We want to build our own survey vehicle: an untethered, self-propelled, torpedo-shaped one that maps the seabed down to 300 m. Customers are survey offices and harbour authorities. Each orders a single vehicle with its own fit-out, about 10 a year in all. It's a premium product, and not losing it at sea matters more than price. It has to run 24 hours at 3 knots, hold 5 knots against a current, and follow the bottom at constant height. It carries a 1.1 m side-scan array on each flank, looking 15 degrees down, plus a forward-looking sonar and an acoustic modem on top.

It works from small ships, so keep it under 4.5 m long and 480 kg. The crane hook ends in a 25 mm shackle; allow twice the weight there. Crews also catch it with a line on the bow, which may pull with the full weight from straight ahead to 45 degrees upward. It should survive a 10 g bump nose-on. It lies on deck between -10 and 45 °C, in full sun, and sometimes works in lakes. Charging overnight (10 hours) and fetching data mustn't mean opening anything watertight. If power dies at depth it must come up by itself and call for at least four days. Nothing may let go on deck or on the crane, and a deckhand must be able to kill all the drives by hand. Include a see-through stand for shows and the workshop, safe on a 15 degree slope.

We have a general workshop for metal and plastics, with welding, printing and painting. Castings, mouldings, composites, forgings, coatings, heavy machining, electronics and marine instruments come from the usual suppliers.

---

## What sea, crane and survey ask

- At 300 m the pressure is 1,025 × 9.81 × 300 = 3.0 MPa.
- I allow 420 W at 3 knots, so 24 h take 10.1 kWh.
- For handling I take a weight of 4,150 N. That gives 8,300 N on the crane, and 4,150 N on the bow line, which at 45° is 2,934 N ahead and 2,934 N up.
- Ten a year pays for simple forming tools, but not for dies or injection moulds.

## A propeller, and a dry tube inside a wet skin

| Choice | Taken | Alternative | Why it loses |
|---|---|---|---|
| Propulsion | propeller | buoyancy engine and wings | its saw-tooth path can't hold a constant height over the bottom |
| Envelope | 406 mm pressure tube in a flooded 465 mm skin | the whole skin as pressure hull | nose and taper become pressure shells, and each sensor opening a sealed penetration |
| Tube | aluminium, 12.7 mm wall | steel, 8.2 mm for equal buckling strength | 80 against 42 kg/m: 84 kg more over 2.2 m. That needs 100 litres of foam, and the gap round the tubes holds 73 |
| Drive | direct | small motor and gearbox | gear noise beside the sonars, and one more thing to wear |

The tube bears 3.0 × 406.4 / 25.4 = 48 MPa round its wall, where welded 6061 yields at 96. A heavy bolted joint splits it into lengths of 1,278 and 734 mm. The longer one buckles elastically near 10 MPa; a single 2.1 m tube would at about 6. The end caps are 34 mm thick in the middle. As simply supported plates they see 1.24 × 3.0 × (200/34)² = 129 MPa and up to twice that at the port holes' edges, where the metal yields at 276, so each hull gets a pressure test.

## One tray for batteries and electronics

Four 48 V modules give 13.44 kWh. Each holds 182 cells of 5 Ah and 70 g, together 12.7 kg, which leaves 8.8 of its 21.5 kg for case, holders and board. The modules lie low in a folded tray, so their 86 kg keep the vehicle upright. The electronics stand on a deck above them. Five plastic frames of 374 mm guide it in. Two of them come to rest on 376 mm lands in the hull rings, and they carry only weight. In a bump, 12,500 N go through the tray's welded end flange into the fore cap: about 10 MPa over the 1,280 mm² left beside the tray's windows.

## The pull on the bow

A bent 25 mm bar round the nose takes the line. A welded frame leads the pull to a bulkhead, and four 28 mm rods lead it into the fore cap. With rods alone, the upward pull bends each by 2,934/4 × 0.292/2 = 107 N m. That is 424 MPa in the 13.7 mm thread groove, and the metal yields at 276. A diagonal strut on each side therefore makes it a truss. Each strut carries 1,467 / sin 28.7° = 3.05 kN, or 3.4 MPa. Pull and leftover bending in the rods' thread grooves are estimated near 150 MPa together.

## Thruster and fins

**Propeller.** At 438 mm it stays within the hull's diameter. I estimate 4.5 N m at 310 rpm for 3 knots, and 10.5 N m at 520 rpm for 5. The frameless motor gives 12 N m at 23 A, and its driver's 50 A give 26. The sea pushes the 22 mm shaft inward with 3.02 × 380 mm² = 1.15 kN, far more than the thrust, so paired angular-contact bearings hold it. Two pressure seals in a row run at 0.81 m/s; 3.0 × 0.81 = 2.4 MPa m/s, and they are rated for 5.

**Fins.** Four fins stand in an X, each with its own geared servo. At 5 knots a fin of 0.031 m² sees about 105 N. Stalled, that acts some 23 mm behind the shaft: 2.4 N m of the servo's rated 5; the rest is left for the seals' friction. In a knock the nylon boss breaks near 500 N at the tip, before shaft or bearings suffer.

## Coming home without power

A permanent magnet holds a 10 kg steel weight with 1,200 N and needs current only to let go. When its control line has been dead for 10 s, a charged capacitor feeds the coil through a pressure switch that is open above 5 m of depth. So the release can't fire on deck or on the crane. The vehicle floats about 6 kg light, and losing the weight adds 8.7 kg of lift. A 480 Wh backup battery runs beacon and strobe.

## Trim, sun and fresh water

Steel plates of 1 kg wet weight stack at both ends, and collars slide on the rods for the fine trim. Fresh water takes ten plates off. The ASA skin grows 3.6 mm a metre in the sun, so each fairing is fixed at one station and slotted elsewhere. The farthest screw needs 2.7 mm and has 3.5.

## Pieces

| Pieces | Material | Process and what it asks |
|---|---|---|
| Tubes, rings, caps, ribs | aluminium 6061-T6 | sawn pipe, milled rings and caps, laser-cut ribs; the rings have necks of the pipe's section, and seal faces are cut after welding |
| Fin and thruster housings, cartridges, bell | aluminium 6061-T6 | turned, with related seats bored in one chucking |
| Bulkheads, struts, rods | aluminium 6061-T6 | laser-cut, routed, turned |
| Tray, deck, shelves | aluminium 5052-H32 | laser-cut, most of them folded |
| Shafts, bow bar and frame, lifting eye, ballast | stainless steel 316 | turned and ground; bent; laser-cut |
| Drop weight | mild steel S235 | turned, painted |
| Nose and aft shells; fairings, sonar panels | ASA | vacuum-formed halves; sheet bent hot |
| Tail cone, mast, hatch, window, fins, propeller | PA12 | laser-sintered, no tooling |
| Tray frames, modem guards | HDPE | routed |
| Buoyancy | closed-cell foam | routed, or cut and bent hot |
| Stand | acrylic | laser-cut |

Motor, servos, batteries, sonars, connectors, bearings, seals and zinc anodes are bought.

## Cables, assembly and service

Wet cables run under the skin to connectors in the caps. Signal, power, coaxial and service plugs have different sleeve threads, so none fits another kind's socket there. Loops between the deck's end and the aft cap let the cap come off far enough to be unplugged.

The tray is built up on the fore cap and slid into the joined hull; then the aft cap closes it. Nose and tail frames follow with their foam and sensors, then ballast, side-scan arrays, skin, fins and propeller. A flush hatch ahead of the mast gives access to charging and data.

## Check against the brief

- **300 m:** tube and welds met by calculation; the caps' port edges come close to yield, at up to 258 of 276 MPa, and the drive housings still need their sums; then both need a pressure test.
- **24 h at 3 knots:** met with new modules on the 420 W that I allow. The supply cuts out at 5 % charge, so 420 × 24 / 0.95 = 10,611 Wh is the least, and 10.56 kWh would miss it even when new. The modules give 13,440 × 0.95 / 420 = 30.4 h, and 24.3 h when they have aged to 80 %. That is too close on a guess, so the draw must be measured and the modules' age limited to suit.
- **5 knots:** 10.5 of 12 N m on estimated drag; to be tested. Height-keeping likewise.
- **Length:** met, 4.00 m of 4.5 from bow bar to propeller hub.
- **Mass:** 378 kg is my first estimate with the stand, but the estimated displacement points to about 420 kg. The handling loads use the higher figure. Both are under 480; to be weighed.
- **Crane:** met. The eye is 74 mm wide inside, its most loaded bolts see 42 MPa of 210, and its bow at most 0.37 × 8,300 × 48 / 1,045 = 141 of 205.
- **Bow line:** to be tested. The truss holds by calculation, but some bending stays in the rods. Nothing braces it for a sideways pull: the buyer must say whether one can occur, as the rods would then need cross-bracing.
- **10 g bump:** to be tested. The tray's section holds, but its end flange also bends across the cap's recess. That has to be calculated first, as do bow bar and rods under 10 × 4,150 = 41,500 N.
- **Sonars and modem:** the arrays fit at 15°, and the modem stands on top. The forward sonar's lowest 11 mm look through shell, not window; to be tested, and the window's sill lowered if they suffer.
- **Surfacing without power:** to be tested. The weight can't drop above 5 m, and its lift won't raise a flooded main hull, so an early leak alarm must drop it; that command is still to be defined.
- **Nothing lets go on deck or crane:** missed on the crane. The release coil is cut off there, and on deck a pin blocks the weight as well. On the crane, with the pin drawn, the magnet alone must hold it through knocks. Before the design is released, the chute needs a second, mechanical hold that only the water's pressure frees, by 5 m depth, and that catches again on the way up. Its bolt, spring and pressure piston, and the room for them, have to be worked out; tests must show that it never jams down there, or the weight stays on. The model doesn't have this hold.
- **Calling for four days:** to be tested. A full backup gives 480 Wh / 4 W = 5 days; cells aged to 80 % give 4.0 days and cold ones less, so a larger backup must be sized.
- **Killing the drives:** met. Unscrewing a magnet key from the mast cuts all five.
- **Charging in 10 h:** from 5 % charge, 0.95 × 13.44 kWh / (48 V × 30 A) = 8.9 h. That leaves 1.1 h for the final taper and for what the backup battery and the computer draw meanwhile; to be tested. With the deck's 150 W on it takes 9.9 h, too long with the taper, so units must be switched off or the feed raised above 30 A. Sealed parts stay shut, for data too.
- **Sun and cold:** met for the lengthwise growth of fairings and aft shells (2.7 of 3.5 mm and 3.4 of 4.8 mm in their tightest slots). Missed at the nose shells' front screws, which need 1.2 mm where their 7 mm holes give 1.0: they need slots, and the straps more room under the bow bar. The rest to be tested.
- **Lakes:** met with pipe of nominal weight and modules of 21.5 kg, as about 10 kg must come off and 20 can. Pipe at the thick end of its tolerance takes up to 13 kg of that, and would need more foam; so may heavier modules.
- **Stand:** met for tipping, at atan(175/432) = 22°; missed for sliding. The slope asks for a friction of tan 15° = 0.27, which bare acrylic may not give. Before the design is released, rubber must line the saddles and the feet. Its thickness, its fixing and how steadily the hull lies on it have to be worked out, and its grip tested wet. The model doesn't have this rubber.
- **Own fit-outs:** open. One port is spare; room, power and trim must be settled for each order.
- **Cost:** not costed.

Two more prices of this layout: the tray comes out only after both ends are stripped, and the welded hull's seal faces need a horizontal borer, so that cut is bought in.

design.py (build123d, millimetres) builds the pieces and their assembly, and ends with product, the parts list, where each made piece names the folder of its shop programs. Its other words: bodies: what moves as one, the first standing still; joins: how the copies of a body hold; joints: a tree, each at 0 in the pose drawn; after: joints that move first; holds_by: the pair that keeps a setting, or hand, or load; loose: taken away before the rest moves; cables: drawn only; order: each copy with the way it comes from, and how far; show: about six seconds of the product at work; yearly: how many are made in a year; spec: the ratings, loads, sizes and flows of such a product; drives: what moves each axis; balances: it walks, flies, swims or balances. Part 1 of 5:

FILE: design.py
"""A18 autonomous underwater survey vehicle, 300 m version, lying in its two display cradles.

x runs from the nose tip to the tail. Heights and radii count from the hull's axis.
"""

import math
from functools import cache
from typing import NamedTuple

from build123d import *


UP = (Align.CENTER, Align.CENTER, Align.MIN)
DOWN = (Align.CENTER, Align.CENTER, Align.MAX)
PITCH = {3: 0.5, 4: 0.7, 5: 0.8, 6: 1, 8: 1.25, 10: 1.5, 12: 1.75, 16: 1.5, 20: 1.5, 22: 1.5}  # ISO 261; fine from M16 on
CLEAR = {3: 3.4, 4: 4.5, 5: 5.5, 6: 6.6, 8: 9, 10: 11}  # ISO 273, medium
CAP_HEAD = {5: 8.5, 6: 10, 8: 13, 10: 16}  # ISO 4762
BUTTON_HEAD = {3: 5.7, 4: 7.6, 5: 9.5, 6: 10.5, 10: 17.5}  # ISO 7380
HEX_KEY = {5: 4, 6: 5, 8: 6, 10: 8}
SINK = 2.24  # ISO 10642: head over thread diameter
DIAGONALS, SQUARE = (45, 135, 225, 315), (0, 90, 180, 270)


def sind(angle):
    return math.sin(math.radians(angle))


def cosd(angle):
    return math.cos(math.radians(angle))


def tand(angle):
    return math.tan(math.radians(angle))


def facing(point, way):
    """A place at point, with its z along way."""
    return Plane(origin=point, z_dir=way).location


def on_face(points, z, way=1):
    """Places on the face at z, which looks up (1) or down (-1)."""
    return [facing((x, y, z), (0, 0, way)) for x, y in points]


def on_rim(radius, angles, z):
    """Places on a cylinder about z, looking outward."""
    return [facing((radius * cosd(a), radius * sind(a), z), (cosd(a), sind(a), 0)) for a in angles]


def circle(radius, angles):
    return [(radius * cosd(a), radius * sind(a)) for a in angles]


def corners(x, y, middle=0):
    return [(middle + i * x, j * y) for i in (-1, 1) for j in (-1, 1)]


def mirrored(*angles):
    """Each angle in all four quadrants."""
    return [b for a in angles for b in (a, 180 - a, 180 + a, -a)]


class Holes(NamedTuple):
    """Like holes. Each place lies on the face, and its z points out of the work."""

    places: list
    d: float
    depth: float
    thread: float = 0  # tapped length
    sink: float = 0  # countersink diameter
    ream: bool = False
    lead: float = 0.3  # how far a curved face rises beside the place


def tapped(places, size, length):
    """Blind threads, drilled three pitches deeper."""
    return Holes(places, size, length + 3 * PITCH[size], length)


def steps(z, *rows):
    """A lathe contour from z upward, as (radius, z). A row is (diameter, up to z), or a cone (diameter, diameter, up to z)."""
    points = []
    for *sizes, end in rows:
        points += [p for p in ((sizes[0] / 2, z), (sizes[-1] / 2, end)) if p not in points]
        z = end
    return points


class Round(NamedTuple):
    """The half section of a round piece. Grooves are (diameter, from z, to z)."""

    outside: list
    bore: list = []
    grooves: list = []
    bore_grooves: list = []
    edge: float = 0.5

    def outline(self):
        """Up the outside and down the bore, with a chamfer on each square outer corner."""
        ring = self.outside + (self.bore[::-1] or [(0, self.outside[-1][1]), (0, self.outside[0][1])])
        points = []
        for a, b, c in zip(ring[-1:] + ring, ring, ring[1:] + ring[:1]):
            back, on = Vector(a) - Vector(b), Vector(c) - Vector(b)
            size = min(self.edge, 0.4 * back.length, 0.4 * on.length)
            if size and b[0] and abs(back.dot(on)) < 1e-6 and back.cross(on).Z < 0:
                points += [tuple(Vector(b) + way.normalized() * size)[:2] for way in (back, on)]
            else:
                points.append(b)
        return points


# ---- Skin
HULL_R, SKIN = 232.5, 5
SKIN_R = HULL_R - SKIN
AXIS_Z = 432  # above the plinth
NOSE_ARCS = [(85, 90, 41), (500, 41, 19), (1200, 19, 7)]  # radius, slope at its start and at its end
NOSE_ARCS.append(((HULL_R - sum(r * (cosd(b) - cosd(a)) for r, a, b in NOSE_ARCS)) / (1 - cosd(7)), 7, 0))  # runs into the cylinder
TAPER_X, TAIL_ARCS = 2965, [(3200, 0, -12), (1000, -12, -26.2)]
NOSE_SEAM, MID_SEAM, CONE_SEAM, TAIL_END, SPLIT_GAP = 730, 2080, 3660, 3861, 0.3
# The plastic skin grows 3.6 mm a metre at 70 C in the sun: 2.1 into the nose seam, 5.8 into the mid seam, and 3.4 into the cone seam
NOSE_GAP, SEAM_W = 2, 5  # filled by sponge cord
MID_GAP, MID_SEAM_W, CONE_GAP = 4, 10, 5  # a hollow seal that folds to 2 fills the mid seam; the cone seam is open
SEAM_XS = (NOSE_SEAM - NOSE_GAP, MID_SEAM + MID_GAP - MID_SEAM_W)
FAIRING_FROM, FAIRING_TO = SEAM_XS[0] + SEAM_W, SEAM_XS[1]
SHELL_SCREW_ANGLES, SUNK = (7, 60, 120, 173), 0.2
WINDOW_SILL, WINDOW_BROW, WINDOW_EAR, WINDOW_CHEEK, WINDOW_CORNER, GLUE_GAP = 26, 110, (166, 90), (84, 122), 5.5, 0.2
PANEL_T, PANEL_ANGLE, PANEL_SCREW_ANGLE = 2, 29.5, 26.5
FAIRING_ANGLE = 22  # the fairings' edges lie under the panels
CHEEK_HOLE, WAFER_HEAD = 7, (14, 1.5)  # the plastic slides under its screws' heads
SLIP_SLOT = (16, 8)  # the aft shells' slots give 5.5 each way in front and 4.8 behind; growth takes 3.0 and 3.4
FAIRING_HOLE, FAIRING_SLOT = 6.5, 12  # the slots give 3.5 each way; from -10 to 70 C the farthest takes 2.7
VENT_XS, VENT_HOLE, VENT_D, VENT_H = (1152, 1177), 10, 15, 7
HATCH_X, HATCH_D, HATCH_GAP, HATCH_LEDGE, HATCH_T, HATCH_SCREW_R = 3052, 130, 0.5, 10, 9, 55
DRAIN_D, BELLY_DRAINS, AFT_DRAINS = 20, (830, 1400, 1980), (2250, 2750, 3560)
CONE_LIP, CONE_LIP_T, CONE_WALL, CONE_END_T, CONE_BORE = 30, 10, 4, 8, 76
INSERT_D, INSERT_L = 6, 8  # M5 heat-set inserts

# ---- Recovery bail and cheek straps
BAIL_D, BAIL_R, BAIL_SLOPE = 25, 88, 35.5
STRAP_T, STRAP_W, STRAP_PLATE_W, STRAP_LAP, STRAP_GAP = 2, 12, 28, 8, 0.1
STRAP_SLOPES = (BAIL_SLOPE, 19, 11.4, 7, 4.1)  # where its curve changes; the wide plate starts at the third
STRAP_FLAT, STRAP_SCREW_Z, STRAP_EDGE = 1.5, 7.5, 0.3
BAIL_EAR, BAIL_GAP = (14, 56), 0.2  # from a leg's end: where the cheek frame's ear is welded to it
EAR_SLOT_SLOPES, EAR_SLOT_R, EAR_SLOT_OUT, EAR_SLOT_H = (37.3, 43.5), 16, 8.5, 6.6  # the ear's way through a shell's rim

# ---- Deck fittings
MODEM_X, MODEM_D, MODEM_TOP, MODEM_COLLAR, MODEM_HOLE, MODEM_PADS = 1368, 85, 297, 90, 93, 45
GUARD_FROM, GUARD_SHOULDER, GUARD_TO, GUARD_H, GUARD_TOE, GUARD_T = 48, 92, 180, 66, 4, 20
GUARD_SCREWS = (70, 130)
EYE_X, EYE_ROD, EYE_R, EYE_TOP = 1945, 22, 48, 343
BASE_L, BASE_W, BASE_T, BASE_Z, BASE_CHAMFER = 324, 70, 20, 234, 5
EYE_BOLTS = [(x, y) for x in (-112, 77) for y in (-19, 19)]
EYE_LEG = EYE_TOP - EYE_ROD / 2 - EYE_R - BASE_Z - 4  # the legs end inside the base
GUSSET_L, GUSSET_H, GUSSET_TOP, GUSSET_TOE, GUSSET_T = 82, 52, 36, 8, 12
LIFT_PAD_FROM, LIFT_PAD_TO, LIFT_PAD_W = -135, 89, 64
MAST_FROM, MAST_TO, MAST_RAKE, MAST_TOP, MAST_W, MAST_TOP_W, MAST_FOOT = 3122, 3472, 30, 343, 72, 64, 180
MAST_BLEND, MAST_LIP = 8, 1.3
MAST_WALL, MAST_ROOF, MAST_HOLE_X, MAST_HOLE_D, MAST_RIB = 4, 10, 3220, 40, 18
MAST_SCREWS = [(x, a) for x in (3161, 3408) for a in (84.5, 95.5)]
STROBE_X, WHIP_X, WLAN_X, SATELLITE_X = 3184, 3255, 3338, 3435
WHIP_H, WLAN_H, AERIAL_STUD = 288, 138, 38
SWITCH_SEAT, SWITCH_D, SWITCH_L, SWITCH_FLANGE, SWITCH_BOSS, KEY_STUD = (3297, 34, 300), 24, 26, (30, 2), (34, 10), 13  # to starboard

# ---- Display cradles
CRADLE_XS, CRADLE_SPAN = (648, 2917), 335
SADDLE_W, SADDLE_T, SADDLE_LAND, WEB_H, CRADLE_SCREW_ZS = 350, 20, 12, 190, (45, 160)
WEB_L = CRADLE_SPAN - SADDLE_T

# ---- Pressure hull: 16 inch schedule 40 pipe
TUBE_D, TUBE_WALL = 406.4, 12.7  # ASTM B241; each length is weighed, and the ballast is chosen to suit
TUBE_BORE = TUBE_D - 2 * TUBE_WALL
RING_BODY, SEAL_BORE, SPIGOT_L, SPIGOT_D, WELD_GAP = 48, 400, 32, 399.8, 0.2
# Each ring ends in a neck of the pipe's section. The V between neck and pipe is welded through the whole wall, and its root is welded again from inside
# and ground flush; the weld metal isn't drawn. At 300 m the seam bears 25 MPa lengthwise and 48 round; welded 6061 yields at 96
WELD_NECK, ROOT_FACE, BEVEL_ANGLE = 12, 2, 30
ROOT_D, BEVEL_L = TUBE_BORE + 2 * ROOT_FACE, (TUBE_WALL - ROOT_FACE) * tand(BEVEL_ANGLE)
RING_L = RING_BODY + WELD_NECK
FLANGE_D, FLANGE_T, CAP_RECESS, CAP_FLOOR = 452, 30, 340, 4
JOINT_END = -FLANGE_T - WELD_NECK
RING_LAP, RING_SCREWS = 24, (8, 40)  # from a ring's face: the seam, then the shell's and the panel's screws
FORE_FACE, MID_FACE, AFT_FACE = NOSE_SEAM - RING_LAP, MID_SEAM + RING_LAP, 2940
FORE_TUBE_L = MID_FACE - FORE_FACE - 2 * RING_L
AFT_TUBE_L = AFT_FACE - MID_FACE - RING_L + JOINT_END
HULL_BOLTS, JACK_HOLES = (circle(217, angles) for angles in (range(15, 360, 30), (30, 210)))
NOTCH_W, NOTCH_R = 16, 210  # cable ways, vent and drain
HULL_ORING, HULL_GROOVE_D = (380, 6), 390.4  # ISO 3601: like every ring on a spigot, it is stretched by 2 to 3 %, and squeezed by about a fifth
HULL_GROOVES = [(HULL_GROOVE_D, z, z + 7.6) for z in (7, 19)]
LAND_D, RAMP = 376, 10  # the rings' bored lands carry the tray clear of the narrowest pipe, whose bore is 377
BACK_RAMP = (TUBE_BORE - LAND_D) / 2
NECK_RAMP = BACK_RAMP / tand(30)  # from the land to the weld's root, as in ASME B16.25
JACK_WELL = (14, 12)  # sunk so far, a hull bolt pushes the joint open by 27, past both O-rings
SPIGOT = [(SPIGOT_D, SPIGOT_L - 1.5), (SPIGOT_D, SPIGOT_D - 3 * tand(30), SPIGOT_L)]
FLANGE = [(FLANGE_D, 0), *SPIGOT]
HULL_RING = Round(
    steps(0, (2 * SKIN_R, RING_BODY), (TUBE_D, RING_L - BEVEL_L), (TUBE_D, ROOT_D, RING_L)),
    steps(
        0, (SEAL_BORE + 8 * tand(30), SEAL_BORE, 4), (SEAL_BORE, SPIGOT_L + 2), (LAND_D + 2 * RAMP, LAND_D, SPIGOT_L + 2 + RAMP),
        (LAND_D, RING_L - NECK_RAMP), (LAND_D, TUBE_BORE, RING_L)
    ),
    edge=0,
)
JOINT_RING = Round(
    steps(JOINT_END, (ROOT_D, TUBE_D, JOINT_END + BEVEL_L), (TUBE_D, -FLANGE_T), *FLANGE),
    steps(JOINT_END, (TUBE_BORE, LAND_D, JOINT_END + NECK_RAMP), (LAND_D, SPIGOT_L - BACK_RAMP), (LAND_D, TUBE_BORE, SPIGOT_L)),
    HULL_GROOVES,
    edge=0,
)
END_CAP = Round(steps(-FLANGE_T, *FLANGE), steps(-FLANGE_T, (0, CAP_FLOOR), (CAP_RECESS, SPIGOT_L)), HULL_GROOVES, edge=0)
CAP_PORTS = [(y, 65) for y in (-112, -56, 0, 56, 112)] + [(y, 120) for y in (-84, -28, 28, 84)] + [(112, 10)]  # M16 x 1.5
PORT_L, DRY_SOCKET, PLUG_SEAT, PLUG_GRIP, PLUG_L = 35, (13, 12), 14, 12, 56
COAX, SIGNAL, POWER, SERVICE = 12, 16, 20, 22  # threads of the locking sleeves: no plug fits a socket of another kind
CAP_SEATS = [(95, -130), (160, -20), (-160, -20)]  # M8, for anodes and pinger
ANODE_D, ANODE_T, SMALL_ANODE_D, SMALL_ANODE_T = 60, 18, 40, 12
BOND_LAND = 3  # anode seats, threads and so wide a land round each screw hole stay bare: the greased joints bond all wet aluminium to the anodes
RIB_XS, RIB_T, RIB_ANGLE, KEEL_ANGLE = (1315, 1885), 12, 33, 48
KEEL_X = CRADLE_XS[0] + CRADLE_SPAN + SADDLE_T / 2
PAD_R, PAD_W, PAD_HOLE, PAD_XS, EAR_T = 213, 100, 40, (940, 1450, 1960), 4
SEAT_R = TUBE_D / 2 + WELD_GAP  # the underside of ribs and pads
ARRAY_FROM, ARRAY_L, ARRAY_H, ARRAY_T, ARRAY_GAP = 900, 1100, 50, 16, 2
ARRAY_DIP = 15  # the side-scan fans look so many degrees down

# ---- Equipment tray
TRAY_X = FORE_FACE + SPIGOT_L
MID_FRAME, LAST_FRAME = (face - RING_L - TRAY_X for face in (MID_FACE, AFT_FACE))  # from the tray's front end
FRAME_XS = [MID_FRAME * k / 3 for k in (1, 2)] + [MID_FRAME, (MID_FRAME + LAST_FRAME) / 2, LAST_FRAME]
FRAME_D, FRAME_T, FRAME_OPENING, FRAME_LEDGE, FRAME_FILLET, FRAME_CHAMFER = 374, 20, 165, 18, 6.5, 3
FRAME_DROP = 0.9  # two frames lie on the rings' lands, and have their play at the top
FRAME_SCREW_ZS, FRAME_SCREW_SEAT, FRAME_POCKET = (-10, -70), 130, (14, 22, 5)
FRAME_VENT_D, FRAME_VENTS = 32, [(side * y, z) for y, z in ((147, -40), (48, -154)) for side in (1, -1)]  # the fans' air comes back along the cool wall
PROBE_D, PROBE_L, PROBE_STUD, PROBE_LEAD, PROBE_LOW = 12, 12, 7.5, 3, -186  # the electrodes are 4.5 above the tube's floor: 0.4 litres wet them
FRAME_ARCH_W, FRAME_ARCH_Z = 24, PROBE_LOW + PROBE_L  # a leak runs through the arch; in it a probe hangs within the frame's own outline
TRAY_FLANGE_R, TRAY_FLANGE_T, TRAY_FLANGE_TOP, TRAY_BOLT_R, TRAY_DOWEL = 188, 8, 45, 179, (8, 20)
TRAY_BOLTS, TRAY_DOWELS = circle(TRAY_BOLT_R, [b for a in (9, -16, -65) for b in (a, 180 - a)]), circle(TRAY_BOLT_R, (0, 180))
TRAY_L = LAST_FRAME + FRAME_T
TRAY_T, TRAY_BEND, TRAY_SIDE, TRAY_FLOOR, TRAY_TOP, TRAY_BRIM = 3, 4, 112, -128, 33, 140
TRAY_WINDOW, TRAY_WINDOW_X, TRAY_WINDOW_Z, CLINCH_D, TRAY_PIN_HOLE, TRAY_PIN_SLOT = 80, 105, -46, 6.4, 6.2, 9
BAY_XS = [(a + FRAME_T + b) / 2 for a, b in zip([0, *FRAME_XS], FRAME_XS)]
INERTIAL_BAY = 2  # at the centre of gravity
BATTERY_XS = BAY_XS[:INERTIAL_BAY] + BAY_XS[INERTIAL_BAY + 1 :]
BATTERY_SIZE, BATTERY_HOLES, BATTERY_SOCKET, BATTERY_SLEEVE = (380, 208, 150), (160, 80), (-150, -88), 22
INERTIAL_SIZE, INERTIAL_HOLES, INERTIAL_PINS, INERTIAL_SOCKET, PLATE_T = (200, 204, 120), (80, 80), [(-80, 30), (80, 30)], 90, 10
DECK_T, DECK_HOLE, GROMMET, TIE_HOLE, TIE_YS = 3, 40, (34, 47, 42.5, 2.2), 5, (-104, -94, 94, 104)
DECK_Z, DECK_FROM, DECK_TO = TRAY_TOP + DECK_T, 16, TRAY_L - 30  # the aft cap's leads hang behind its end
DECK_PLUG_TOP = DECK_Z + 36  # the plugs of batteries and inertial unit go in through the deck, and are locked above it
DECK_SCREWS = [(x, y) for x in BAY_XS for y in (-129, 129)]
BOARD_SIZE, BOARD_HOLES, STANDOFF_H = (100, 70, 1.6), corners(46, 31), 10
BOARD_XS = (530, 1105)  # nose node and power node
BOARD_PLUGS = {
    "feed": (-41, 0), "bus 1": (-27, 27), "bus 2": (-9, 27), "bus 3": (9, 27), "bus 4": (27, 27), "leak": (-6, -27), "sense": (10, -27),
    "coil": (28, -27)
}


class Unit(NamedTuple):
    """A boxed unit on the deck, with power sockets to port and signal sockets to starboard."""

    x: float
    size: tuple
    power: int
    signal: int
    fins: int = 0

    def holes(self):
        return corners(self.size[0] / 2 - 12, self.size[1] / 2 - 12)

    def sockets(self, side):
        count = self.power if side < 0 else self.signal
        return [((k + 0.5 - count / 2) * self.size[0] / count, side * self.size[1] / 2, 18 + 9 * (k % 3)) for k in range(count)]


SOCKET_H = 8
TRIP_UNIT = Unit(125, (50, 70, 45), 2, 1)
SONAR_PROCESSOR = Unit(280, (240, 140, 90), 3, 3, 9)
COMPUTER = Unit(690, (200, 140, 70), 1, 8, 9)
CONVERTER = Unit(965, (160, 110, 55), 6, 0, 7)
BACKUP_BATTERY = Unit(1225, (120, 140, 100), 4, 1)
CHARGE_DIODE = Unit(1325, (60, 70, 45), 2, 0, 5)
CONTACTOR = Unit(1430, (90, 70, 75), 3, 1)
FUSE_BLOCK = Unit(1570, (170, 100, 55), 7, 1)
DRIVE_CONTACTOR = Unit(1710, (90, 70, 75), 4, 1)
RADIO = Unit(1830, (130, 120, 55), 1, 5, 7)
DRIVER = Unit(1965, (120, 110, 55), 2, 2, 7)
UNITS = [TRIP_UNIT, SONAR_PROCESSOR, COMPUTER, CONVERTER, BACKUP_BATTERY, CHARGE_DIODE, CONTACTOR, FUSE_BLOCK, DRIVE_CONTACTOR, RADIO, DRIVER]
FAN_XS, FAN_Z = (445, 835), 60  # they blow forward over sonar processor and computer, and carry the deck's 150 W to the hull's wall
FAN_SIDE, FAN_T, FAN_PITCH, FAN_HOLE, FAN_FLANGE, FAN_BORE, FAN_HUB, FAN_STRUT, FAN_BLADES = 92, 25, 82.5, 4.3, 4, 88.2, 37, 3, 7
FAN_BRACKET_W, FAN_BRACKET_T, FAN_BRACKET_BEND, FAN_FOOT, FAN_FOOT_HOLES = 104, 3, 4, 34, [(22, -25), (22, 25)]
FAN_BRACKET_H = FAN_Z + FAN_BRACKET_W / 2

# ---- Nose and tail frames
ROD_D, ROD_L, ROD_THREAD, ROD_STUD, ROD_PLACES = 28, 292, 16, 17, circle(170, mirrored(30))
FRAME_ROD = Round(steps(-ROD_STUD, (ROD_THREAD, 0), (ROD_D, ROD_L)), grooves=[(13.7, -3, 0)], edge=1)
NOSE_FRAME_X, NOSE_FRAME_T = FORE_FACE - FLANGE_T - ROD_L, 12  # its aft face
TAIL_FRAME_X, TAIL_FRAME_T, TAIL_FRAME_BORE = AFT_FACE + FLANGE_T + ROD_L, 10, 196
STRUT_Y, STRUT_T, STRUT_ZS = 172, 16, (-75, ROD_PLACES[0][1])  # outboard of the nose's rods; heights of the dowels in bulkhead and cap
STRUT_PITCH, STRUT_EDGE, STRUT_HEEL, STRUT_NOTCH, STRUT_FILLET = 30, 12, 18, 14, 6.5  # each screw lies a pitch above its dowel
STRUT_DOWEL, STRUT_DOWEL_OUT, STRUT_DOWEL_HOLE = (8, 24), 10, 8.05  # ISO 2338: pressed into the strut, a slip fit in bulkhead and cap
STRUT_DOWELS, STRUT_BOLTS = ([[(side * STRUT_Y, z + rise) for side in (1, -1)] for z in STRUT_ZS] for rise in (0, STRUT_PITCH))
NOSE_FRAME_WINDOWS = [(circle(122, (0, 180)), 80), (circle(125, (90, 270)), 100)]
TAIL_FRAME_WINDOWS = (circle(163, (0, 60, 90, 120, 180, 270)), 62)
CHEEK_W, CHEEK_T, NOSE_ANODE = 30, 10, (85, -130)
BRACE_START, BRACE_SLOPE, BRACE_T, BRACE_DEPTHS, BRACE_CHORD, BRACE_WINDOW = (50, 54), 16.6, 6, (46, 140), 22, 130
TONGUE_L, TONGUE_W = 60, 24  # on the cheek frame; a brace's fork is welded over it
FOOT_T, FOOT_W, FOOT_LUG = 10, 34, (45, 24)
CABLE_SLOT, CABLE_SLOT_Z = (120, 34), 40
SHELF_T, SHELF_BEND, SHELF_W, SHELF_FLANGE, SHELF_L, SHELF_REACH, SHELF_Z = 5, 6.5, 130, 52, 125, 75, -45
SHELF_BOLTS, SHELF_PATTERN, GLAND_HOLE = [(-45, -15), (45, -15)], 20, 28  # a lead's plug passes the hole
LOG_PINS, LOG_DOWEL = [(0, -45), (0, 45)], (6, 12)
SONAR_SHELF_L, SONAR_SHELF_Z, ALTIMETER_REACH, SONAR_REACH = 250, 15, 85, 215
LOG_D, LOG_L, ALTIMETER_D, ALTIMETER_L, OPENING_GAP = 130, 170, 74, 182, 3
SONAR_SIZE = (100, 120, 62)
LOG_X, ALTIMETER_X = FORE_FACE - FLANGE_T - SHELF_REACH, NOSE_FRAME_X - NOSE_FRAME_T - ALTIMETER_REACH
BELLY_OPENINGS = [(x, d + 2 * OPENING_GAP) for x, d in ((ALTIMETER_X, ALTIMETER_D), (LOG_X, LOG_D))]

# ---- Drop weight: it hangs just ahead of the mast, so that its loss lifts the aerials and offsets a flooded fin housing
WEIGHT_X, WEIGHT_LEAN = AFT_FACE + FLANGE_T + SHELF_REACH, 20  # its chute leans to starboard, past the cradle's web
MAGNET_D, MAGNET_L, GLAND_H = 80, 38, 16
WEIGHT_D, WEIGHT_L, WEIGHT_TOP_D, WEIGHT_CONE = 120, 120, 85, 30  # the cone lets it tip out of the chute without wedging, up to 60 degrees of pitch
DROP_WEIGHT = Round(steps(-WEIGHT_L, (WEIGHT_D, -WEIGHT_CONE), (WEIGHT_D, WEIGHT_TOP_D, 0)), edge=3)
CHUTE_D, CHUTE_WALL, CHUTE_L, CHUTE_COVER_D, CHUTE_COVER_T, CHUTE_VENT, CHUTE_VENT_Z = 135, 4, 180, 147, 3, 20, 30
SAFETY_PIN_D, SAFETY_PIN_GRIP, SAFETY_PIN_PULL, SAFETY_PIN_HOLE = 10, 230, 260, 10.3
SAFETY_PIN_Z = MAGNET_L + WEIGHT_L + SAFETY_PIN_D / 2 + 0.5  # from the chute's top: it lies under the weight, however that is turned
CHUTE_OPENING, PIN_WAY_W, PIN_WAY_L = 146, 20, 140  # in the shell
WEIGHT_SHELF = Pos(AFT_FACE + FLANGE_T, *SHELF_BOLTS[0]) * Rot(WEIGHT_LEAN, 0, 0) * Pos(0, -SHELF_BOLTS[0][0], SHELF_Z - SHELF_BOLTS[0][1])
WEIGHT_SHELF_BOLTS = [(SHELF_BOLTS[1][0] - s * cosd(WEIGHT_LEAN), SHELF_BOLTS[1][1] + s * sind(WEIGHT_LEAN)) for s in (0, math.dist(*SHELF_BOLTS))]

# ---- Buoyancy and ballast
FOAM_T, FOAM_R, FOAM_FOOT, FOAM_CHANNEL, FOAM_RING_D, FOAM_SMALL_RING_D, FOAM_WELL = 60, 200, 62, (60, 150), 310, 270, 22
FOAM_ARCH_Z, FOAM_ARCH_FOOT = 2, 30  # on the fin housing; its anodes lie between the two arches
FOAM_PANEL_T, FOAM_PANEL_L, FOAM_PANEL_ARC, AFT_PANEL_L, AFT_PANEL_ARC = 20, 410, 34, 615, 72
FOAM_PANEL_ROWS = [  # angle from the top, positive to port, and stations; the low row to starboard offsets the drop weight
    *[(side * angle, xs) for angle, xs in ((35, (785, 1200, 1615)), (70, (880, 1400))) for side in (1, -1)], (-142, (1200, 1615))
]
AFT_PANEL_X, AFT_PANEL_ANGLES = 2250, (54, -54, 127, -127)
# As drawn it floats level in sea water, 6 kg light. In water a plate weighs 1 kg and a collar 1.5: 20 kg can come off, and 6 more go on, with the
# vehicle still level. Fresh water takes five plates off each stack; pipe with a bore of 377 all along takes 13 kg. The collars slide for the fine trim
BALLAST_R, BALLAST_TOP, BALLAST_T, BALLAST_CORNER, BALLAST_COUNTS = 198, -125, 10, 8, (6, 8)  # on the nose bulkhead, on the tail bulkhead
BALLAST_STUDS, BALLAST_STUD_L, BALLAST_STUD_OUT, BALLAST_WASHER = [(-60, -150), (60, -150)], 150, 125, (10.5, 20, 2)  # the studs take 11 plates
TRIM_D, TRIM_L, TRIM_XS = 70, 70, (540, 3155)
TRIM_WEIGHT = Round(steps(-TRIM_L / 2, (TRIM_D, TRIM_L / 2)), steps(-TRIM_L / 2, (ROD_D + 0.5, TRIM_L / 2)), edge=1)

# ---- Fins
FIN_X, FIN_THICKNESS, FIN_SLOPE, FIN_RANGE = 3410, 0.125, 8.7, 30
FIN_ROOT, FIN_TIP = (204.5, 60, 141), (364, 49, 136)  # radius at the shaft, chord ahead of it and behind it
FIN_BOSS, FIN_BOSS_TOP = 28, 100  # in a knock the boss breaks, near 500 N at the tip, before bearings or shaft suffer
FIN_HOLE, FIN_SCREW_SEAT, FIN_WELL, PRINT_FIT = 34, 107, 12.6, 0.3

# ---- Fin drive housing
HOUSING_D, HOUSING_BORE, HOUSING_L, FLAT_R, FLAT_L, PORT_D = 240, 198, 194, 110, 104, 60
LID_T, LID_SPIGOT, LID_FLOOR, LID_RECESS = 14, 16, 6, 178
COATS = 0.1  # hard anodising on a spigot and in its bore takes so much of their play; the seats of bearings, stator and pins stay bare
FIT, PRESS = 0.08 + COATS, 0.01  # play of a spigot before it is coated; grip of a seat on its bearing
HOUSING_X = TAIL_FRAME_X + TAIL_FRAME_T + LID_T
HOUSING_END = HOUSING_X + HOUSING_L
LID_BOLTS = circle(109.5, mirrored(12, 78))
LID_PORTS, LID_PROBE = [(-70, 0), (70, 0), (35, -60), (-35, -60)], (0, -78)
ANODE_FLAT_R, ANODE_FLAT_L, ANODE_FLAT_Z, ANODE_FLAT_ANGLES = 118, 44, 42, (0, 180)
LID_ORING, LID_GROOVE = (185, 5), [(190, 6, 12.6)]
FIN_HOUSING = Round(
    steps(0, (HOUSING_D, HOUSING_L)),
    steps(0, (HOUSING_BORE + 2.6, HOUSING_BORE, 3.5), (HOUSING_BORE, HOUSING_L - 3.5), (HOUSING_BORE, HOUSING_BORE + 2.6, HOUSING_L))
)
HOUSING_LID = Round(steps(-LID_T, (HOUSING_D, 0), (HOUSING_BORE - FIT, LID_SPIGOT)), steps(-LID_T, (0, LID_FLOOR), (LID_RECESS, LID_SPIGOT)), LID_GROOVE)

# ---- Fin cartridge; z counts outward from the housing's flat
BIG_BEARING, SMALL_BEARING, FIN_SEAL = (20, 42, 12), (12, 32, 10), (20, 35, 7)  # 6004, 6201, DIN 3760
SUPPORT_T, SUPPORT_GAP, SUPPORT_PLAY = 3, 0.6, 0.2  # a steel ring on a step backs a pressure seal up to its heel
CARTRIDGE_FOOT, CARTRIDGE_FLANGE_D, CARTRIDGE_FLANGE_T, CARTRIDGE_NECK, CARTRIDGE_TOP = -14, 92, 7, 68, 52
SMALL_BEARING_Z, FIN_SEAL_Z, BIG_BEARING_Z = -10, 17, 28
BIG_BEARING_TOP = BIG_BEARING_Z + BIG_BEARING[2]
CARTRIDGE_ORING, PLATE_ORING, SHAFT_ORING = (55, 2.5), (37, 2.5), (20, 2.5)
CARTRIDGE_GROOVE_D, PLATE_GROOVE_D = 56.1, 38
PLATE_SCREW_R, PLATE_BORE = 27, BIG_BEARING[1] + COATS  # the bearing passes the coated mouth
CARTRIDGE_BOLTS, PLATE_SCREWS, BRACKET_SCREWS = circle(39, DIAGONALS), circle(PLATE_SCREW_R, mirrored(22)), circle(22, (90, 180, 270))
CARTRIDGE = Round(
    steps(CARTRIDGE_FOOT, (PORT_D - FIT, 0), (CARTRIDGE_FLANGE_D, CARTRIDGE_FLANGE_T), (CARTRIDGE_NECK, CARTRIDGE_TOP)),
    steps(
        CARTRIDGE_FOOT, (27, SMALL_BEARING_Z), (SMALL_BEARING[1] - PRESS, FIN_SEAL_Z - SUPPORT_T), (FIN_SEAL[1], BIG_BEARING_Z),
        (BIG_BEARING[1], BIG_BEARING_TOP), (BIG_BEARING[1], PLATE_BORE, BIG_BEARING_TOP + 1), (PLATE_BORE, CARTRIDGE_TOP - 2),
        (PLATE_BORE, PLATE_BORE + 1.5, CARTRIDGE_TOP)
    ),
    [(CARTRIDGE_GROOVE_D, -6.4, -3)],
)
PLATE_TOP, COLLAR_D, COLLAR_TOP = CARTRIDGE_TOP + 6, 24, BIG_BEARING_TOP + 3
SEAL_PLATE = Round(
    steps(BIG_BEARING_TOP + 0.1, (PLATE_BORE - FIT, CARTRIDGE_TOP), (CARTRIDGE_NECK, PLATE_TOP)),
    steps(BIG_BEARING_TOP + 0.1, (35, COLLAR_TOP + 1), (BIG_BEARING[0] + 0.25, PLATE_TOP)),  # the wide part is the oil room
    [(PLATE_GROOVE_D, 45.5, 48.9)],
    [(24.2, 51, 54.3)],
)
SHAFT_FOOT, SHAFT_STEP, SHAFT_TOP, SHAFT_FLAT, FLAT_DEPTH = -29, 1, 92, 10, 1
SHAFT_HEAD_D, SHAFT_HEAD_Z = 19, PLATE_TOP + 1  # the plate's O-ring passes the cross hole untouched
CLIP_20 = (19, 1.2, 2.6, 4)  # DIN 471 20 x 1.2: groove, thickness, width, lug
FIN_SHAFT = Round(
    steps(
        SHAFT_FOOT, (SMALL_BEARING[0], SHAFT_STEP), (BIG_BEARING[0] - 1.6, BIG_BEARING[0], SHAFT_STEP + 2.2), (BIG_BEARING[0], BIG_BEARING_TOP),
        (COLLAR_D, COLLAR_TOP), (BIG_BEARING[0], SHAFT_HEAD_Z - 2), (BIG_BEARING[0], SHAFT_HEAD_D, SHAFT_HEAD_Z), (SHAFT_HEAD_D, SHAFT_TOP)
    ),
    grooves=[(CLIP_20[0], BIG_BEARING_Z - 1.3, BIG_BEARING_Z)]  # inboard of the larger bearing, where the bending has fallen off
)
CROSS_PIN, CROSS_PIN_Z, STOP_PIN = (8, 60), PLATE_TOP + 8, (8, 20)
STOP_PINS = circle(PLATE_SCREW_R, mirrored(52.2))  # both ends of the cross pin meet their stops at 35 degrees
BRACKET_T, BRACKET_BEND, BRACKET_W, BRACKET_D, BRACKET_L = 4, 4, 34, 56, 66
SERVO_W, SERVO_H, SERVO_TOP, SERVO_SHAFT, SERVO_SOCKET = 40, 46, -42, (10, 12), 5
SERVO_SCREWS = [(y, z) for y in (-10, 10) for z in (-52, -72)]
COUPLING_D, COUPLING_L, COUPLING_Z, COUPLING_THREAD, COUPLING_SCREW_L = 32, 22, SERVO_TOP + 1, 6, 10
COUPLING_SCREWS = [(SERVO_SHAFT[0], -36), (SMALL_BEARING[0], -24)]  # shaft diameter, height

# ---- Thruster; stations are the hull's x
MOTOR_D, MOTOR_STACK, MOTOR_ENDS, MOTOR_GAP_D, MOTOR_GAP, MOTOR_BORE, MOTOR_RIM, MOTOR_SLOTS, MOTOR_POLES = 115, 75, 6.5, 87, 0.6, 72, 2.8, 24, 28
MOTOR_LEAD_R, MOTOR_LEAD_L = 49.5, 15
STATOR_X, BELL_X, CARRIER_X = 3669, 3776, 3843
NECK_D, NECK_BORE, BELL_SPIGOT = 140, 111.5, 116
NECK_L = BELL_X - HOUSING_END
THRUSTER_HOUSING = Round(
    steps(-LID_SPIGOT, (HOUSING_BORE - FIT, 0), (HOUSING_D, LID_T), (NECK_D + 24, NECK_D, LID_T + 12), (NECK_D, NECK_L)),
    steps(
        -LID_SPIGOT, (NECK_BORE, STATOR_X - HOUSING_END), (MOTOR_D + 0.05, NECK_L - 22), (MOTOR_D + 0.05, BELL_SPIGOT, NECK_L - 19),
        (BELL_SPIGOT, NECK_L - 3), (BELL_SPIGOT, BELL_SPIGOT + 2, NECK_L)
    ),
    [(d, -b, -a) for d, a, b in LID_GROOVE],
)
STEADY_BEARING, THRUST_BEARING, PROP_SEAL, INNER_SEAL = (25, 47, 12), (25, 52, 15), (22, 35, 7), (22, 32, 7)  # 6005, 7205 B, DIN 3760
STEADY_Z, THRUST_Z, BELL_L = -12, 25, CARRIER_X - BELL_X  # from the bell's flange face
NUT_Z, LOCK_NUT = THRUST_Z + 2 * THRUST_BEARING[2], (25, 38, 7)  # KM5, M25 x 1.5
BELL_ORING, BELL_GROOVE_D, CARRIER_ORING, CARRIER_GROOVE_D = (108, 3), 111.2, (47, 2.5), 48
BELL_T, BELL_BOLTS, CARRIER_BOLTS, CONE_BOLTS = 12, circle(64, range(30, 360, 60)), circle(32, DIAGONALS), circle(45, SQUARE)
CARRIER_BORE = THRUST_BEARING[1] + COATS  # the bearings pass the coated mouth
BEARING_BELL = Round(
    steps(-16, (BELL_SPIGOT - FIT, 0), (NECK_D, BELL_T), (96, 76, BELL_T + 16), (76, BELL_L)),
    steps(
        -16, (38, STEADY_Z - 1), (STEADY_BEARING[1] - PRESS, THRUST_Z), (THRUST_BEARING[1], NUT_Z), (THRUST_BEARING[1], CARRIER_BORE, NUT_Z + 1),
        (CARRIER_BORE, BELL_L - 2), (CARRIER_BORE, CARRIER_BORE + 1.5, BELL_L)
    ),
    [(BELL_GROOVE_D, -11, -7)],
)
CARRIER_T, CARRIER_L = TAIL_END - CONE_END_T - CARRIER_X, 27
INNER_SEAL_Z, PROP_SEAL_Z = 5, 15.5  # each seal bears on metal of its own; grease fills the room between them
CLIP_35, CLIP_Z = (37, 1.5, 3.4, 4.6), PROP_SEAL_Z + PROP_SEAL[2] + 0.1  # DIN 472 35 x 1.5
SEAL_CARRIER = Round(
    steps(NUT_Z - BELL_L + 0.1, (CARRIER_BORE - FIT, 0), (106, CARRIER_T), (50, CARRIER_L)),
    steps(
        NUT_Z - BELL_L + 0.1, (42, 0), (PROP_SEAL[0] + SUPPORT_GAP, INNER_SEAL_Z), (INNER_SEAL[1], PROP_SEAL_Z - SUPPORT_T), (PROP_SEAL[1], CARRIER_L)
    ),
    [(CARRIER_GROOVE_D, -8, -4.6)],
    [(CLIP_35[0], CLIP_Z, CLIP_Z + 1.6)],
)
PROP_X, HUB_BORE, BUSH_BORE, HUB_GRIP = 3873, 20, 18, 57
PROP_Z, ROTOR_Z, HUB_WEB_Z = PROP_X - BELL_X, STATOR_X - BELL_X - 2, -66
PROP_WASHER, ROTOR_WASHER, FIN_WASHER, MAST_WASHER = (13, 30, 6), (8.4, 30, 3), (6.4, 12, 1.6), (5.3, 15, 1.2)
SHAFT_NOSE, SHAFT_TAIL = HUB_WEB_Z + 2, PROP_Z + HUB_GRIP + 24
SEAL_TRACK = (BELL_L, PROP_Z)  # hard-chromed and polished
PROP_SHAFT = Round(
    steps(
        SHAFT_NOSE, (HUB_BORE - 0.02, STEADY_Z + 1), (STEADY_BEARING[0], 0), (31, THRUST_Z), (THRUST_BEARING[0], NUT_Z + 9), (PROP_SEAL[0], PROP_Z),
        (BUSH_BORE - 0.02, PROP_Z + HUB_GRIP - 2), (12, SHAFT_TAIL)
    ),
    grooves=[(22.7, NUT_Z - 2, NUT_Z + 1), (9.4, PROP_Z + HUB_GRIP - 2, PROP_Z + HUB_GRIP + 1.5)],
)
ROTOR_HUB = Round(
    steps(ROTOR_Z, (MOTOR_BORE - 0.03, ROTOR_Z + MOTOR_STACK + 4), (78, ROTOR_Z + MOTOR_STACK + 7), (31, STEADY_Z)),
    steps(ROTOR_Z, (56, HUB_WEB_Z), (HUB_BORE, STEADY_Z))
)
KEY_W, KEY_L, KEY_SHAFT_DEPTH, KEY_HUB_DEPTH = 6, 40, 3.5, 2.8  # DIN 6885 A
KEYWAYS = [(HUB_BORE, -38), (BUSH_BORE, PROP_Z + 28)]  # shaft diameter, middle

# ---- Propeller
BLADE_PITCH, BLADE_Z, BLADE_RAKE, PROP_POSE = 300, 26, 10, 10
BLADE_ROWS = [(44, 46, 19), (75, 62, 16), (110, 84, 12.5), (145, 96, 9.5), (175, 90, 7), (198, 70, 5.5), (212, 45, 4.2), (219, 20, 3)]  # radius, chord, thickness
HUB_FRONT, HUB_END, HUB_D, HUB_END_D, HUB_RECESS, HUB_WELL = -9, 88, 160, 64, 132, 34
BUSH_D, BUSH_FLANGE_D, BUSH_FLANGE_T, BUSH_SCREWS = 30, 70, 5, circle(27, DIAGONALS)
PROP_BUSH = Round(steps(0, (BUSH_FLANGE_D, BUSH_FLANGE_T), (BUSH_D, HUB_GRIP)), steps(0, (BUSH_BORE, HUB_GRIP)))
PROP_HUB = Round(
    steps(HUB_FRONT, (HUB_D, HUB_END_D, HUB_END)), steps(HUB_FRONT, (HUB_RECESS, BUSH_FLANGE_T), (BUSH_D + PRINT_FIT, HUB_GRIP), (HUB_WELL, HUB_END))
)


# ======== Shapes that several pieces share


def chain(x, r, arcs):
    """Tangent arcs from (x, r) on, each as (centre, radius, slope at its start, at its end)."""
    for radius, a, b in arcs:
        centre = (x + radius * sind(a), r - radius * cosd(a))
        x, r = centre[0] - radius * sind(b), centre[1] + radius * cosd(b)
        yield centre, radius, a, b


MERIDIAN = [*chain(0, 0, NOSE_ARCS), *chain(TAPER_X, HULL_R, TAIL_ARCS)]


def skin(x, inset=0):
    """Radius and slope of the hull's outside at x, or of the surface that lies inset under it."""
    for (cx, cr), radius, a, b in MERIDIAN:
        if cx - (radius - inset) * sind(a) <= x <= cx - (radius - inset) * sind(b):
            slope = math.degrees(math.asin((cx - x) / (radius - inset)))
            return cr + (radius - inset) * cosd(slope), slope
    return HULL_R - inset, 0


def on_skin(x, angle, inset=0):
    """A place on the skin's normal at x, looking outward; angle counts from +y towards +z."""
    r, slope = skin(x)
    normal = Vector(-sind(slope), cosd(slope) * cosd(angle), cosd(slope) * sind(angle))
    return facing(Vector(x, r * cosd(angle), r * sind(angle)) - normal * inset, normal)


def cheek(slope, inset):
    """The point of the nose's meridian that has this slope."""
    (cx, cr), radius = next((centre, radius) for centre, radius, a, b in MERIDIAN if a >= slope > b)
    return Vector(cx - (radius - inset) * sind(slope), cr + (radius - inset) * cosd(slope))


def hull_section(x0, x1, inset=0):
    """The hull's half section from x0 to x1, inset under the skin."""
    with BuildSketch() as section:
        with BuildLine():
            arcs = [CenterArc(centre, radius - inset, 90 + a, b - a) for centre, radius, a, b in MERIDIAN]
            Line(arcs[len(NOSE_ARCS) - 1] @ 1, arcs[len(NOSE_ARCS)] @ 0)
            end = arcs[-1] @ 1
            Polyline(end, (end.X + 20, end.Y - 20 * tand(-TAIL_ARCS[-1][2])), (end.X + 20, 0), (inset, 0))
        make_face()
        with Locations((x0, -1)):
            Rectangle(x1 - x0, 2 * HULL_R, align=Align.MIN, mode=Mode.INTERSECT)
    return section.sketch


def wall_section(x0, x1, inset=0, wall=SKIN):
    with BuildSketch() as section:
        add(hull_section(x0, x1, inset))
        add(hull_section(x0 - 1, x1 + 1, inset + wall), mode=Mode.SUBTRACT)
    return section.sketch


def half_section(shape):
    with BuildSketch(Plane.XZ) as section:
        Polygon(*shape.outline(), align=None)
        for grooves, side in ((shape.grooves, Align.MIN), (shape.bore_grooves, Align.MAX)):
            for d, z0, z1 in grooves:
                with Locations((d / 2, z0)):
                    Rectangle(d / 4, z1 - z0, align=(side, Align.MIN), mode=Mode.SUBTRACT)
    return section.sketch


def sector(inner, outer, start, end, plane=Plane.XY):
    with BuildSketch(plane) as section:
        with BuildLine():
            low, high = CenterArc((0, 0), inner, start, end - start), CenterArc((0, 0), outer, start, end - start)
            Line(low @ 0, high @ 0)
            Line(low @ 1, high @ 1)
        make_face()
    return section.sketch


def foil(plane, ahead, behind, thickness, edge=0.6):
    """A symmetric NACA section along the plane's x, with a blunt trailing edge."""
    chord, spots = ahead + behind, [(1 - cosd(a)) / 2 for a in range(0, 181, 15)]
    side = [(chord * s - ahead, 5 * thickness * (0.2969 * s**0.5 - 0.126 * s - 0.3516 * s**2 + 0.2843 * s**3 - 0.1036 * s**4) + edge * s) for s in spots]
    with BuildSketch(plane) as section:
        with BuildLine():
            curve = Spline(*side[::-1], *[(x, -y) for x, y in side[1:]])
            Line(curve @ 1, curve @ 0)
        make_face()
    return section.sketch


def hole_shape(holes):
    """One hole with its countersink, its thread at the major diameter, and the drill's point."""
    r, core = holes.d / 2, (holes.d - PITCH[holes.d] if holes.thread else holes.d) / 2
    mouth = [(holes.sink / 2 + holes.lead, holes.lead), (r, r - holes.sink / 2)] if holes.sink else [(r, holes.lead)]
    thread = [(r, -holes.thread), (core, -holes.thread)] if holes.thread else []
    with BuildPart() as hole:
        with BuildSketch(Plane.YZ):
            Polygon((0, holes.lead), (0, -holes.depth - core * tand(31)), (core, -holes.depth), *thread[::-1], *mouth[::-1], align=None)
        revolve(axis=Axis.Z)
    return hole.part


def drill(*patterns):
    """Puts the holes into the piece that is being built."""
    for holes in patterns:
        shape = hole_shape(holes)
        with Locations(*holes.places):
            add(shape, mode=Mode.SUBTRACT)


def through(places, size, length):
    """Threads that run right through."""
    return Holes(places, size, length + 4 * PITCH[size], length + 2 * PITCH[size])


def countersunk(places, size, length):
    return Holes(places, CLEAR[size], length + 1, sink=SINK * size)

# ======== Skin

STRAP_SCREW_X = NOSE_FRAME_X - NOSE_FRAME_T / 2 - SKIN * sind(skin(NOSE_FRAME_X)[1]) - 1
STRAP_SCREW_AT = on_skin(STRAP_SCREW_X, 0)
STRAP_SCREW_PLACES = [Pos(0, 0, z) * STRAP_SCREW_AT for z in (STRAP_SCREW_Z, -STRAP_SCREW_Z)]
CONE_SCREW_X = CONE_SEAM - CONE_LIP / 2 + 2
NOSE_SHELL_HOLES = [
    countersunk([on_skin(FORE_FACE + RING_SCREWS[0], a, SUNK) for a in SHELL_SCREW_ANGLES], 5, SKIN),
    Holes([STRAP_SCREW_PLACES[0], Rot(180, 0, 0) * STRAP_SCREW_PLACES[1]], CHEEK_HOLE, SKIN + 1),
]
AFT_SHELL_SCREWS = countersunk([on_skin(AFT_FACE - RING_SCREWS[0], a, SUNK) for a in SHELL_SCREW_ANGLES], 5, SKIN)  # the one fixed station
SLIP_XS = (MID_FACE - RING_SCREWS[0], CONE_SCREW_X)
SLIP_SCREWS = [on_skin(x, a) for x in SLIP_XS for a in SHELL_SCREW_ANGLES]
SLIP_SLOT_XS = [x + SKIN / 2 * sind(skin(x)[1]) for x in SLIP_XS]  # where the screws pass the middle of the wall
AFT_SHELL_HOLES = [AFT_SHELL_SCREWS, Holes([facing((FIN_X, y, z), (0, y, z)) for y, z in circle(skin(FIN_X)[0] + 3, DIAGONALS[:2])], FIN_HOLE, 13)]
MAST_HOLES = [Holes([on_skin(x, a) for x, a in MAST_SCREWS], CLEAR[5], SKIN + 1), Holes([on_skin(MAST_HOLE_X, 90)], MAST_HOLE_D, SKIN + 3)]
AFT_DRAIN_HOLES = Holes([on_skin(x, 90) for x in AFT_DRAINS], DRAIN_D, SKIN + 2)


def window_plan(inset=0):
    """The sonar window seen from above."""
    (ear_x, ear_y), (cheek_x, cheek_y) = WINDOW_EAR, WINDOW_CHEEK
    with BuildSketch() as plan:
        with BuildLine():
            ThreePointArc((ear_x, -ear_y), (WINDOW_BROW, 0), WINDOW_EAR)
            Line((-20, cheek_y), (-20, -cheek_y))
            for side in (1, -1):
                RadiusArc((ear_x, side * ear_y), (cheek_x, side * cheek_y), side * 130)
                Line((cheek_x, side * cheek_y), (-20, side * cheek_y))
        make_face()
        fillet(plan.vertices().group_by(Axis.X)[-1], WINDOW_CORNER)
        if inset:
            offset(amount=-inset)
    return plan.sketch


def half_shell(x0, x1):
    with BuildPart() as shell:
        revolve(wall_section(x0, x1), Axis.X, 180)
        split(bisect_by=Plane.XY.offset(SPLIT_GAP / 2))
    return shell.part


EAR_SLOT = [cheek(slope, -EAR_SLOT_OUT) for slope in EAR_SLOT_SLOPES]


def nose_half():
    with BuildPart() as shell:
        add(half_shell(-1, NOSE_SEAM - NOSE_GAP))
        with BuildSketch():
            for side in (1, -1):
                start, end = (Vector(spot.X, side * spot.Y) for spot in EAR_SLOT)
                SlotCenterPoint((start + end) / 2, end, 2 * EAR_SLOT_R)
        extrude(amount=EAR_SLOT_H, mode=Mode.SUBTRACT)
    return shell.part


def make_upper_nose_shell():
    with BuildPart() as shell:
        add(nose_half())
        extrude(Pos(0, 0, WINDOW_SILL) * window_plan(), HULL_R, dir=(0, 0, 1), mode=Mode.SUBTRACT)
        drill(*NOSE_SHELL_HOLES)
    return shell.part


def make_lower_nose_shell():
    """Built belly up."""
    with BuildPart() as shell:
        add(nose_half())
        for x, d in BELLY_OPENINGS:  # altimeter and Doppler log
            with Locations((x, 0, 0)):
                Cylinder(d / 2, HULL_R + 1, align=UP, mode=Mode.SUBTRACT)
        drill(*NOSE_SHELL_HOLES)
    return shell.part


def make_nose_window():
    with BuildPart() as window:
        revolve(wall_section(-1, WINDOW_EAR[0] + 10), Axis.X, 180)
        extrude(Pos(0, 0, WINDOW_SILL + GLUE_GAP) * window_plan(GLUE_GAP), HULL_R, dir=(0, 0, 1), mode=Mode.INTERSECT)
    return window.part


def aft_half():
    slots = [Rot(a - 90, 0, 0) * Pos(x, 0, skin(x)[0]) * slot(*SLIP_SLOT).face() for x in SLIP_SLOT_XS for a in SHELL_SCREW_ANGLES]
    with BuildPart() as shell:
        add(half_shell(MID_SEAM + MID_GAP, CONE_SEAM))
        extrude(slots, 2 * SKIN, both=True, mode=Mode.SUBTRACT)
    return shell.part


def make_upper_aft_shell():
    with BuildPart() as shell:
        add(aft_half())
        with Locations((HATCH_X, 0, 0)):
            Cylinder(HATCH_D / 2, HULL_R + 1, align=UP, mode=Mode.SUBTRACT)
        drill(*AFT_SHELL_HOLES, *MAST_HOLES)
    return shell.part


HATCH_SPOTS = [(HATCH_X + x, math.degrees(math.acos(y / SKIN_R))) for x, y in circle(HATCH_SCREW_R, DIAGONALS)]
HATCH_SCREWS = countersunk([on_skin(x, a, SUNK) for x, a in HATCH_SPOTS], 5, SKIN)
HATCH_INSERTS = [on_skin(x, a, SKIN + STRAP_GAP) for x, a in HATCH_SPOTS]


def make_hatch_frame():
    """Bonded under the upper aft shell. A hand reaches through it to the charge port and to the plugs of the mast."""
    with BuildPart() as frame:
        revolve(wall_section(HATCH_X - HATCH_D, HATCH_X + HATCH_D, SKIN + STRAP_GAP, HATCH_T), Axis.X, 180)
        with BuildSketch(Plane((HATCH_X, 0, 0))):
            Circle(HATCH_D / 2 + HATCH_LEDGE + 2)
            Circle(HATCH_D / 2 - HATCH_LEDGE, mode=Mode.SUBTRACT)
            with PolarLocations(HATCH_SCREW_R, len(DIAGONALS), DIAGONALS[0]):
                Circle(1.5 * INSERT_D)
        extrude(amount=HULL_R, mode=Mode.INTERSECT)
        drill(Holes(HATCH_INSERTS, INSERT_D, HATCH_T + 1))
    return frame.part


def make_hatch_cover():
    with BuildPart() as cover:
        revolve(wall_section(HATCH_X - HATCH_D, HATCH_X + HATCH_D), Axis.X, 180)
        with Locations((HATCH_X, 0, 0)):
            Cylinder(HATCH_D / 2 - HATCH_GAP, HULL_R + 1, align=UP, mode=Mode.INTERSECT)
        drill(HATCH_SCREWS)
    return cover.part


def make_lower_aft_shell():
    """Built belly up."""
    with BuildPart() as shell:
        add(aft_half())
        with BuildSketch(Plane(Pos(WEIGHT_X, 0, 0) * Rot(WEIGHT_LEAN, 0, 0))):  # for the drop weight and its safety pin
            Circle(CHUTE_OPENING / 2)
            SlotCenterPoint((0, -PIN_WAY_L / 2), (0, PIN_WAY_W / 2 - PIN_WAY_L), PIN_WAY_W)
        extrude(amount=HULL_R + 1, mode=Mode.SUBTRACT)
        drill(*AFT_SHELL_HOLES, AFT_DRAIN_HOLES)
    return shell.part


CONE_INSERTS = [on_skin(CONE_SCREW_X, a + half, SKIN + STRAP_GAP) for half in (0, 180) for a in SHELL_SCREW_ANGLES]
CONE_SCREWS = [facing((TAIL_END, y, z), (1, 0, 0)) for y, z in CONE_BOLTS]


def make_tail_cone():
    start = CONE_SEAM + CONE_GAP
    with BuildPart() as cone:
        with BuildSketch():
            add(wall_section(start, TAIL_END, wall=CONE_WALL))
            add(wall_section(CONE_SEAM - CONE_LIP, start + CONE_WALL, SKIN + STRAP_GAP, CONE_LIP_T))  # lip under the aft shells
            add(wall_section(start, start + CONE_WALL, CONE_WALL / 2, SKIN))
            add(hull_section(TAIL_END - CONE_END_T, TAIL_END, CONE_WALL / 2))  # end wall
            with Locations((TAIL_END, 0)):
                Rectangle(4 * CONE_END_T, CONE_BORE, mode=Mode.SUBTRACT)
        revolve(axis=Axis.X)
        drill(Holes(CONE_INSERTS, INSERT_D, CONE_LIP_T + 1), Holes(CONE_SCREWS, CLEAR[5], CONE_END_T + 1))
    return cone.part


FAIRING_L = FAIRING_TO - FAIRING_FROM
PANEL_SCREW_XS = (FORE_FACE + RING_SCREWS[1], *RIB_XS, MID_FACE - RING_SCREWS[1])
FAIRING_HOLES = [(x, a) for x in PANEL_SCREW_XS for a in (PANEL_SCREW_ANGLE, 180 - PANEL_SCREW_ANGLE)]
PANEL_HOLES = [(x, 90 + side * PANEL_SCREW_ANGLE) for x in PANEL_SCREW_XS for side in (-1, 1)]
GUARD_HOLES = [(MODEM_X + side * x, 90) for side in (1, -1) for x in GUARD_SCREWS]
VENTS = [(x, 90) for x in VENT_XS]
LIFT_WINDOW = (EYE_X + LIFT_PAD_FROM - 2, EYE_X + LIFT_PAD_TO + 2, 8.6)  # from, to, half angle


def radial(spots, inset=0):
    return [on_skin(x, angle, inset) for x, angle in spots]


def slot_length(x):
    """Fairings and panels are fixed at the first rib, and slide in slots at their other screws."""
    return FAIRING_HOLE if x == RIB_XS[0] else FAIRING_SLOT


def slot(length, width):
    with BuildSketch() as outline:
        SlotOverall(length, width) if length > width else Circle(width / 2)
    return outline.sketch


def screw_slots(spots):
    """The screws' holes in a fairing or panel, drawn at the hull's radius."""
    outward = [Vector(0, cosd(angle), sind(angle)) for _, angle in spots]
    return [Plane(out * HULL_R + Vector(x, 0, 0), (1, 0, 0), out) * slot(slot_length(x), FAIRING_HOLE).face() for (x, _), out in zip(spots, outward)]


def fairing_section():
    return sector(SKIN_R, HULL_R, FAIRING_ANGLE, 180 - FAIRING_ANGLE, Plane.YZ.offset(FAIRING_FROM))


def make_top_fairing():
    x0, x1, half = LIFT_WINDOW
    with BuildPart() as fairing:
        extrude(fairing_section(), FAIRING_L, dir=(1, 0, 0))
        extrude(sector(SKIN_R - 1, HULL_R + 1, 90 - half, 90 + half, Plane.YZ.offset(x0)), x1 - x0, dir=(1, 0, 0), mode=Mode.SUBTRACT)
        for z in (SKIN_R - 10, HULL_R + 1):  # the modem's hole is cut flat, so its wall turns with the curve
            with BuildSketch(Plane((MODEM_X, 0, z))):
                Ellipse(MODEM_HOLE / 2, z * math.tan(MODEM_HOLE / (HULL_R + SKIN_R)))
        loft(mode=Mode.SUBTRACT)
        extrude(screw_slots(FAIRING_HOLES), SKIN + 1, both=True, mode=Mode.SUBTRACT)
        drill(Holes(radial(GUARD_HOLES), CLEAR[4], SKIN + 1), Holes(radial(VENTS), VENT_HOLE, SKIN + 1))
    return fairing.part


def make_belly_fairing():
    """Built belly up."""
    with BuildPart() as fairing:
        extrude(fairing_section(), FAIRING_L, dir=(1, 0, 0))
        extrude(screw_slots(FAIRING_HOLES), SKIN + 1, both=True, mode=Mode.SUBTRACT)
        drill(Holes(radial((x, 90) for x in BELLY_DRAINS), DRAIN_D, SKIN + 1))
    return fairing.part


def make_sonar_panel():
    """The acoustic window over a side-scan array, built facing up. It clamps the fairings' edges."""
    with BuildPart() as panel:
        extrude(sector(HULL_R, HULL_R + PANEL_T, 90 - PANEL_ANGLE, 90 + PANEL_ANGLE, Plane.YZ.offset(FAIRING_FROM)), FAIRING_L, dir=(1, 0, 0))
        extrude(screw_slots(PANEL_HOLES), PANEL_T + 1, both=True, mode=Mode.SUBTRACT)
    return panel.part


# ======== Recovery bail


def strap_bends():
    """Inside radius, first and last slope of each rolled bend; a short flat lies at both of its ends."""
    radii = [next(radius for _, radius, a, b in MERIDIAN if a >= slope > b) for slope in STRAP_SLOPES[:-1]]
    return [(r + STRAP_GAP - STRAP_FLAT / tand((a - b) / 2), a, b) for r, a, b in zip(radii, STRAP_SLOPES, STRAP_SLOPES[1:])]
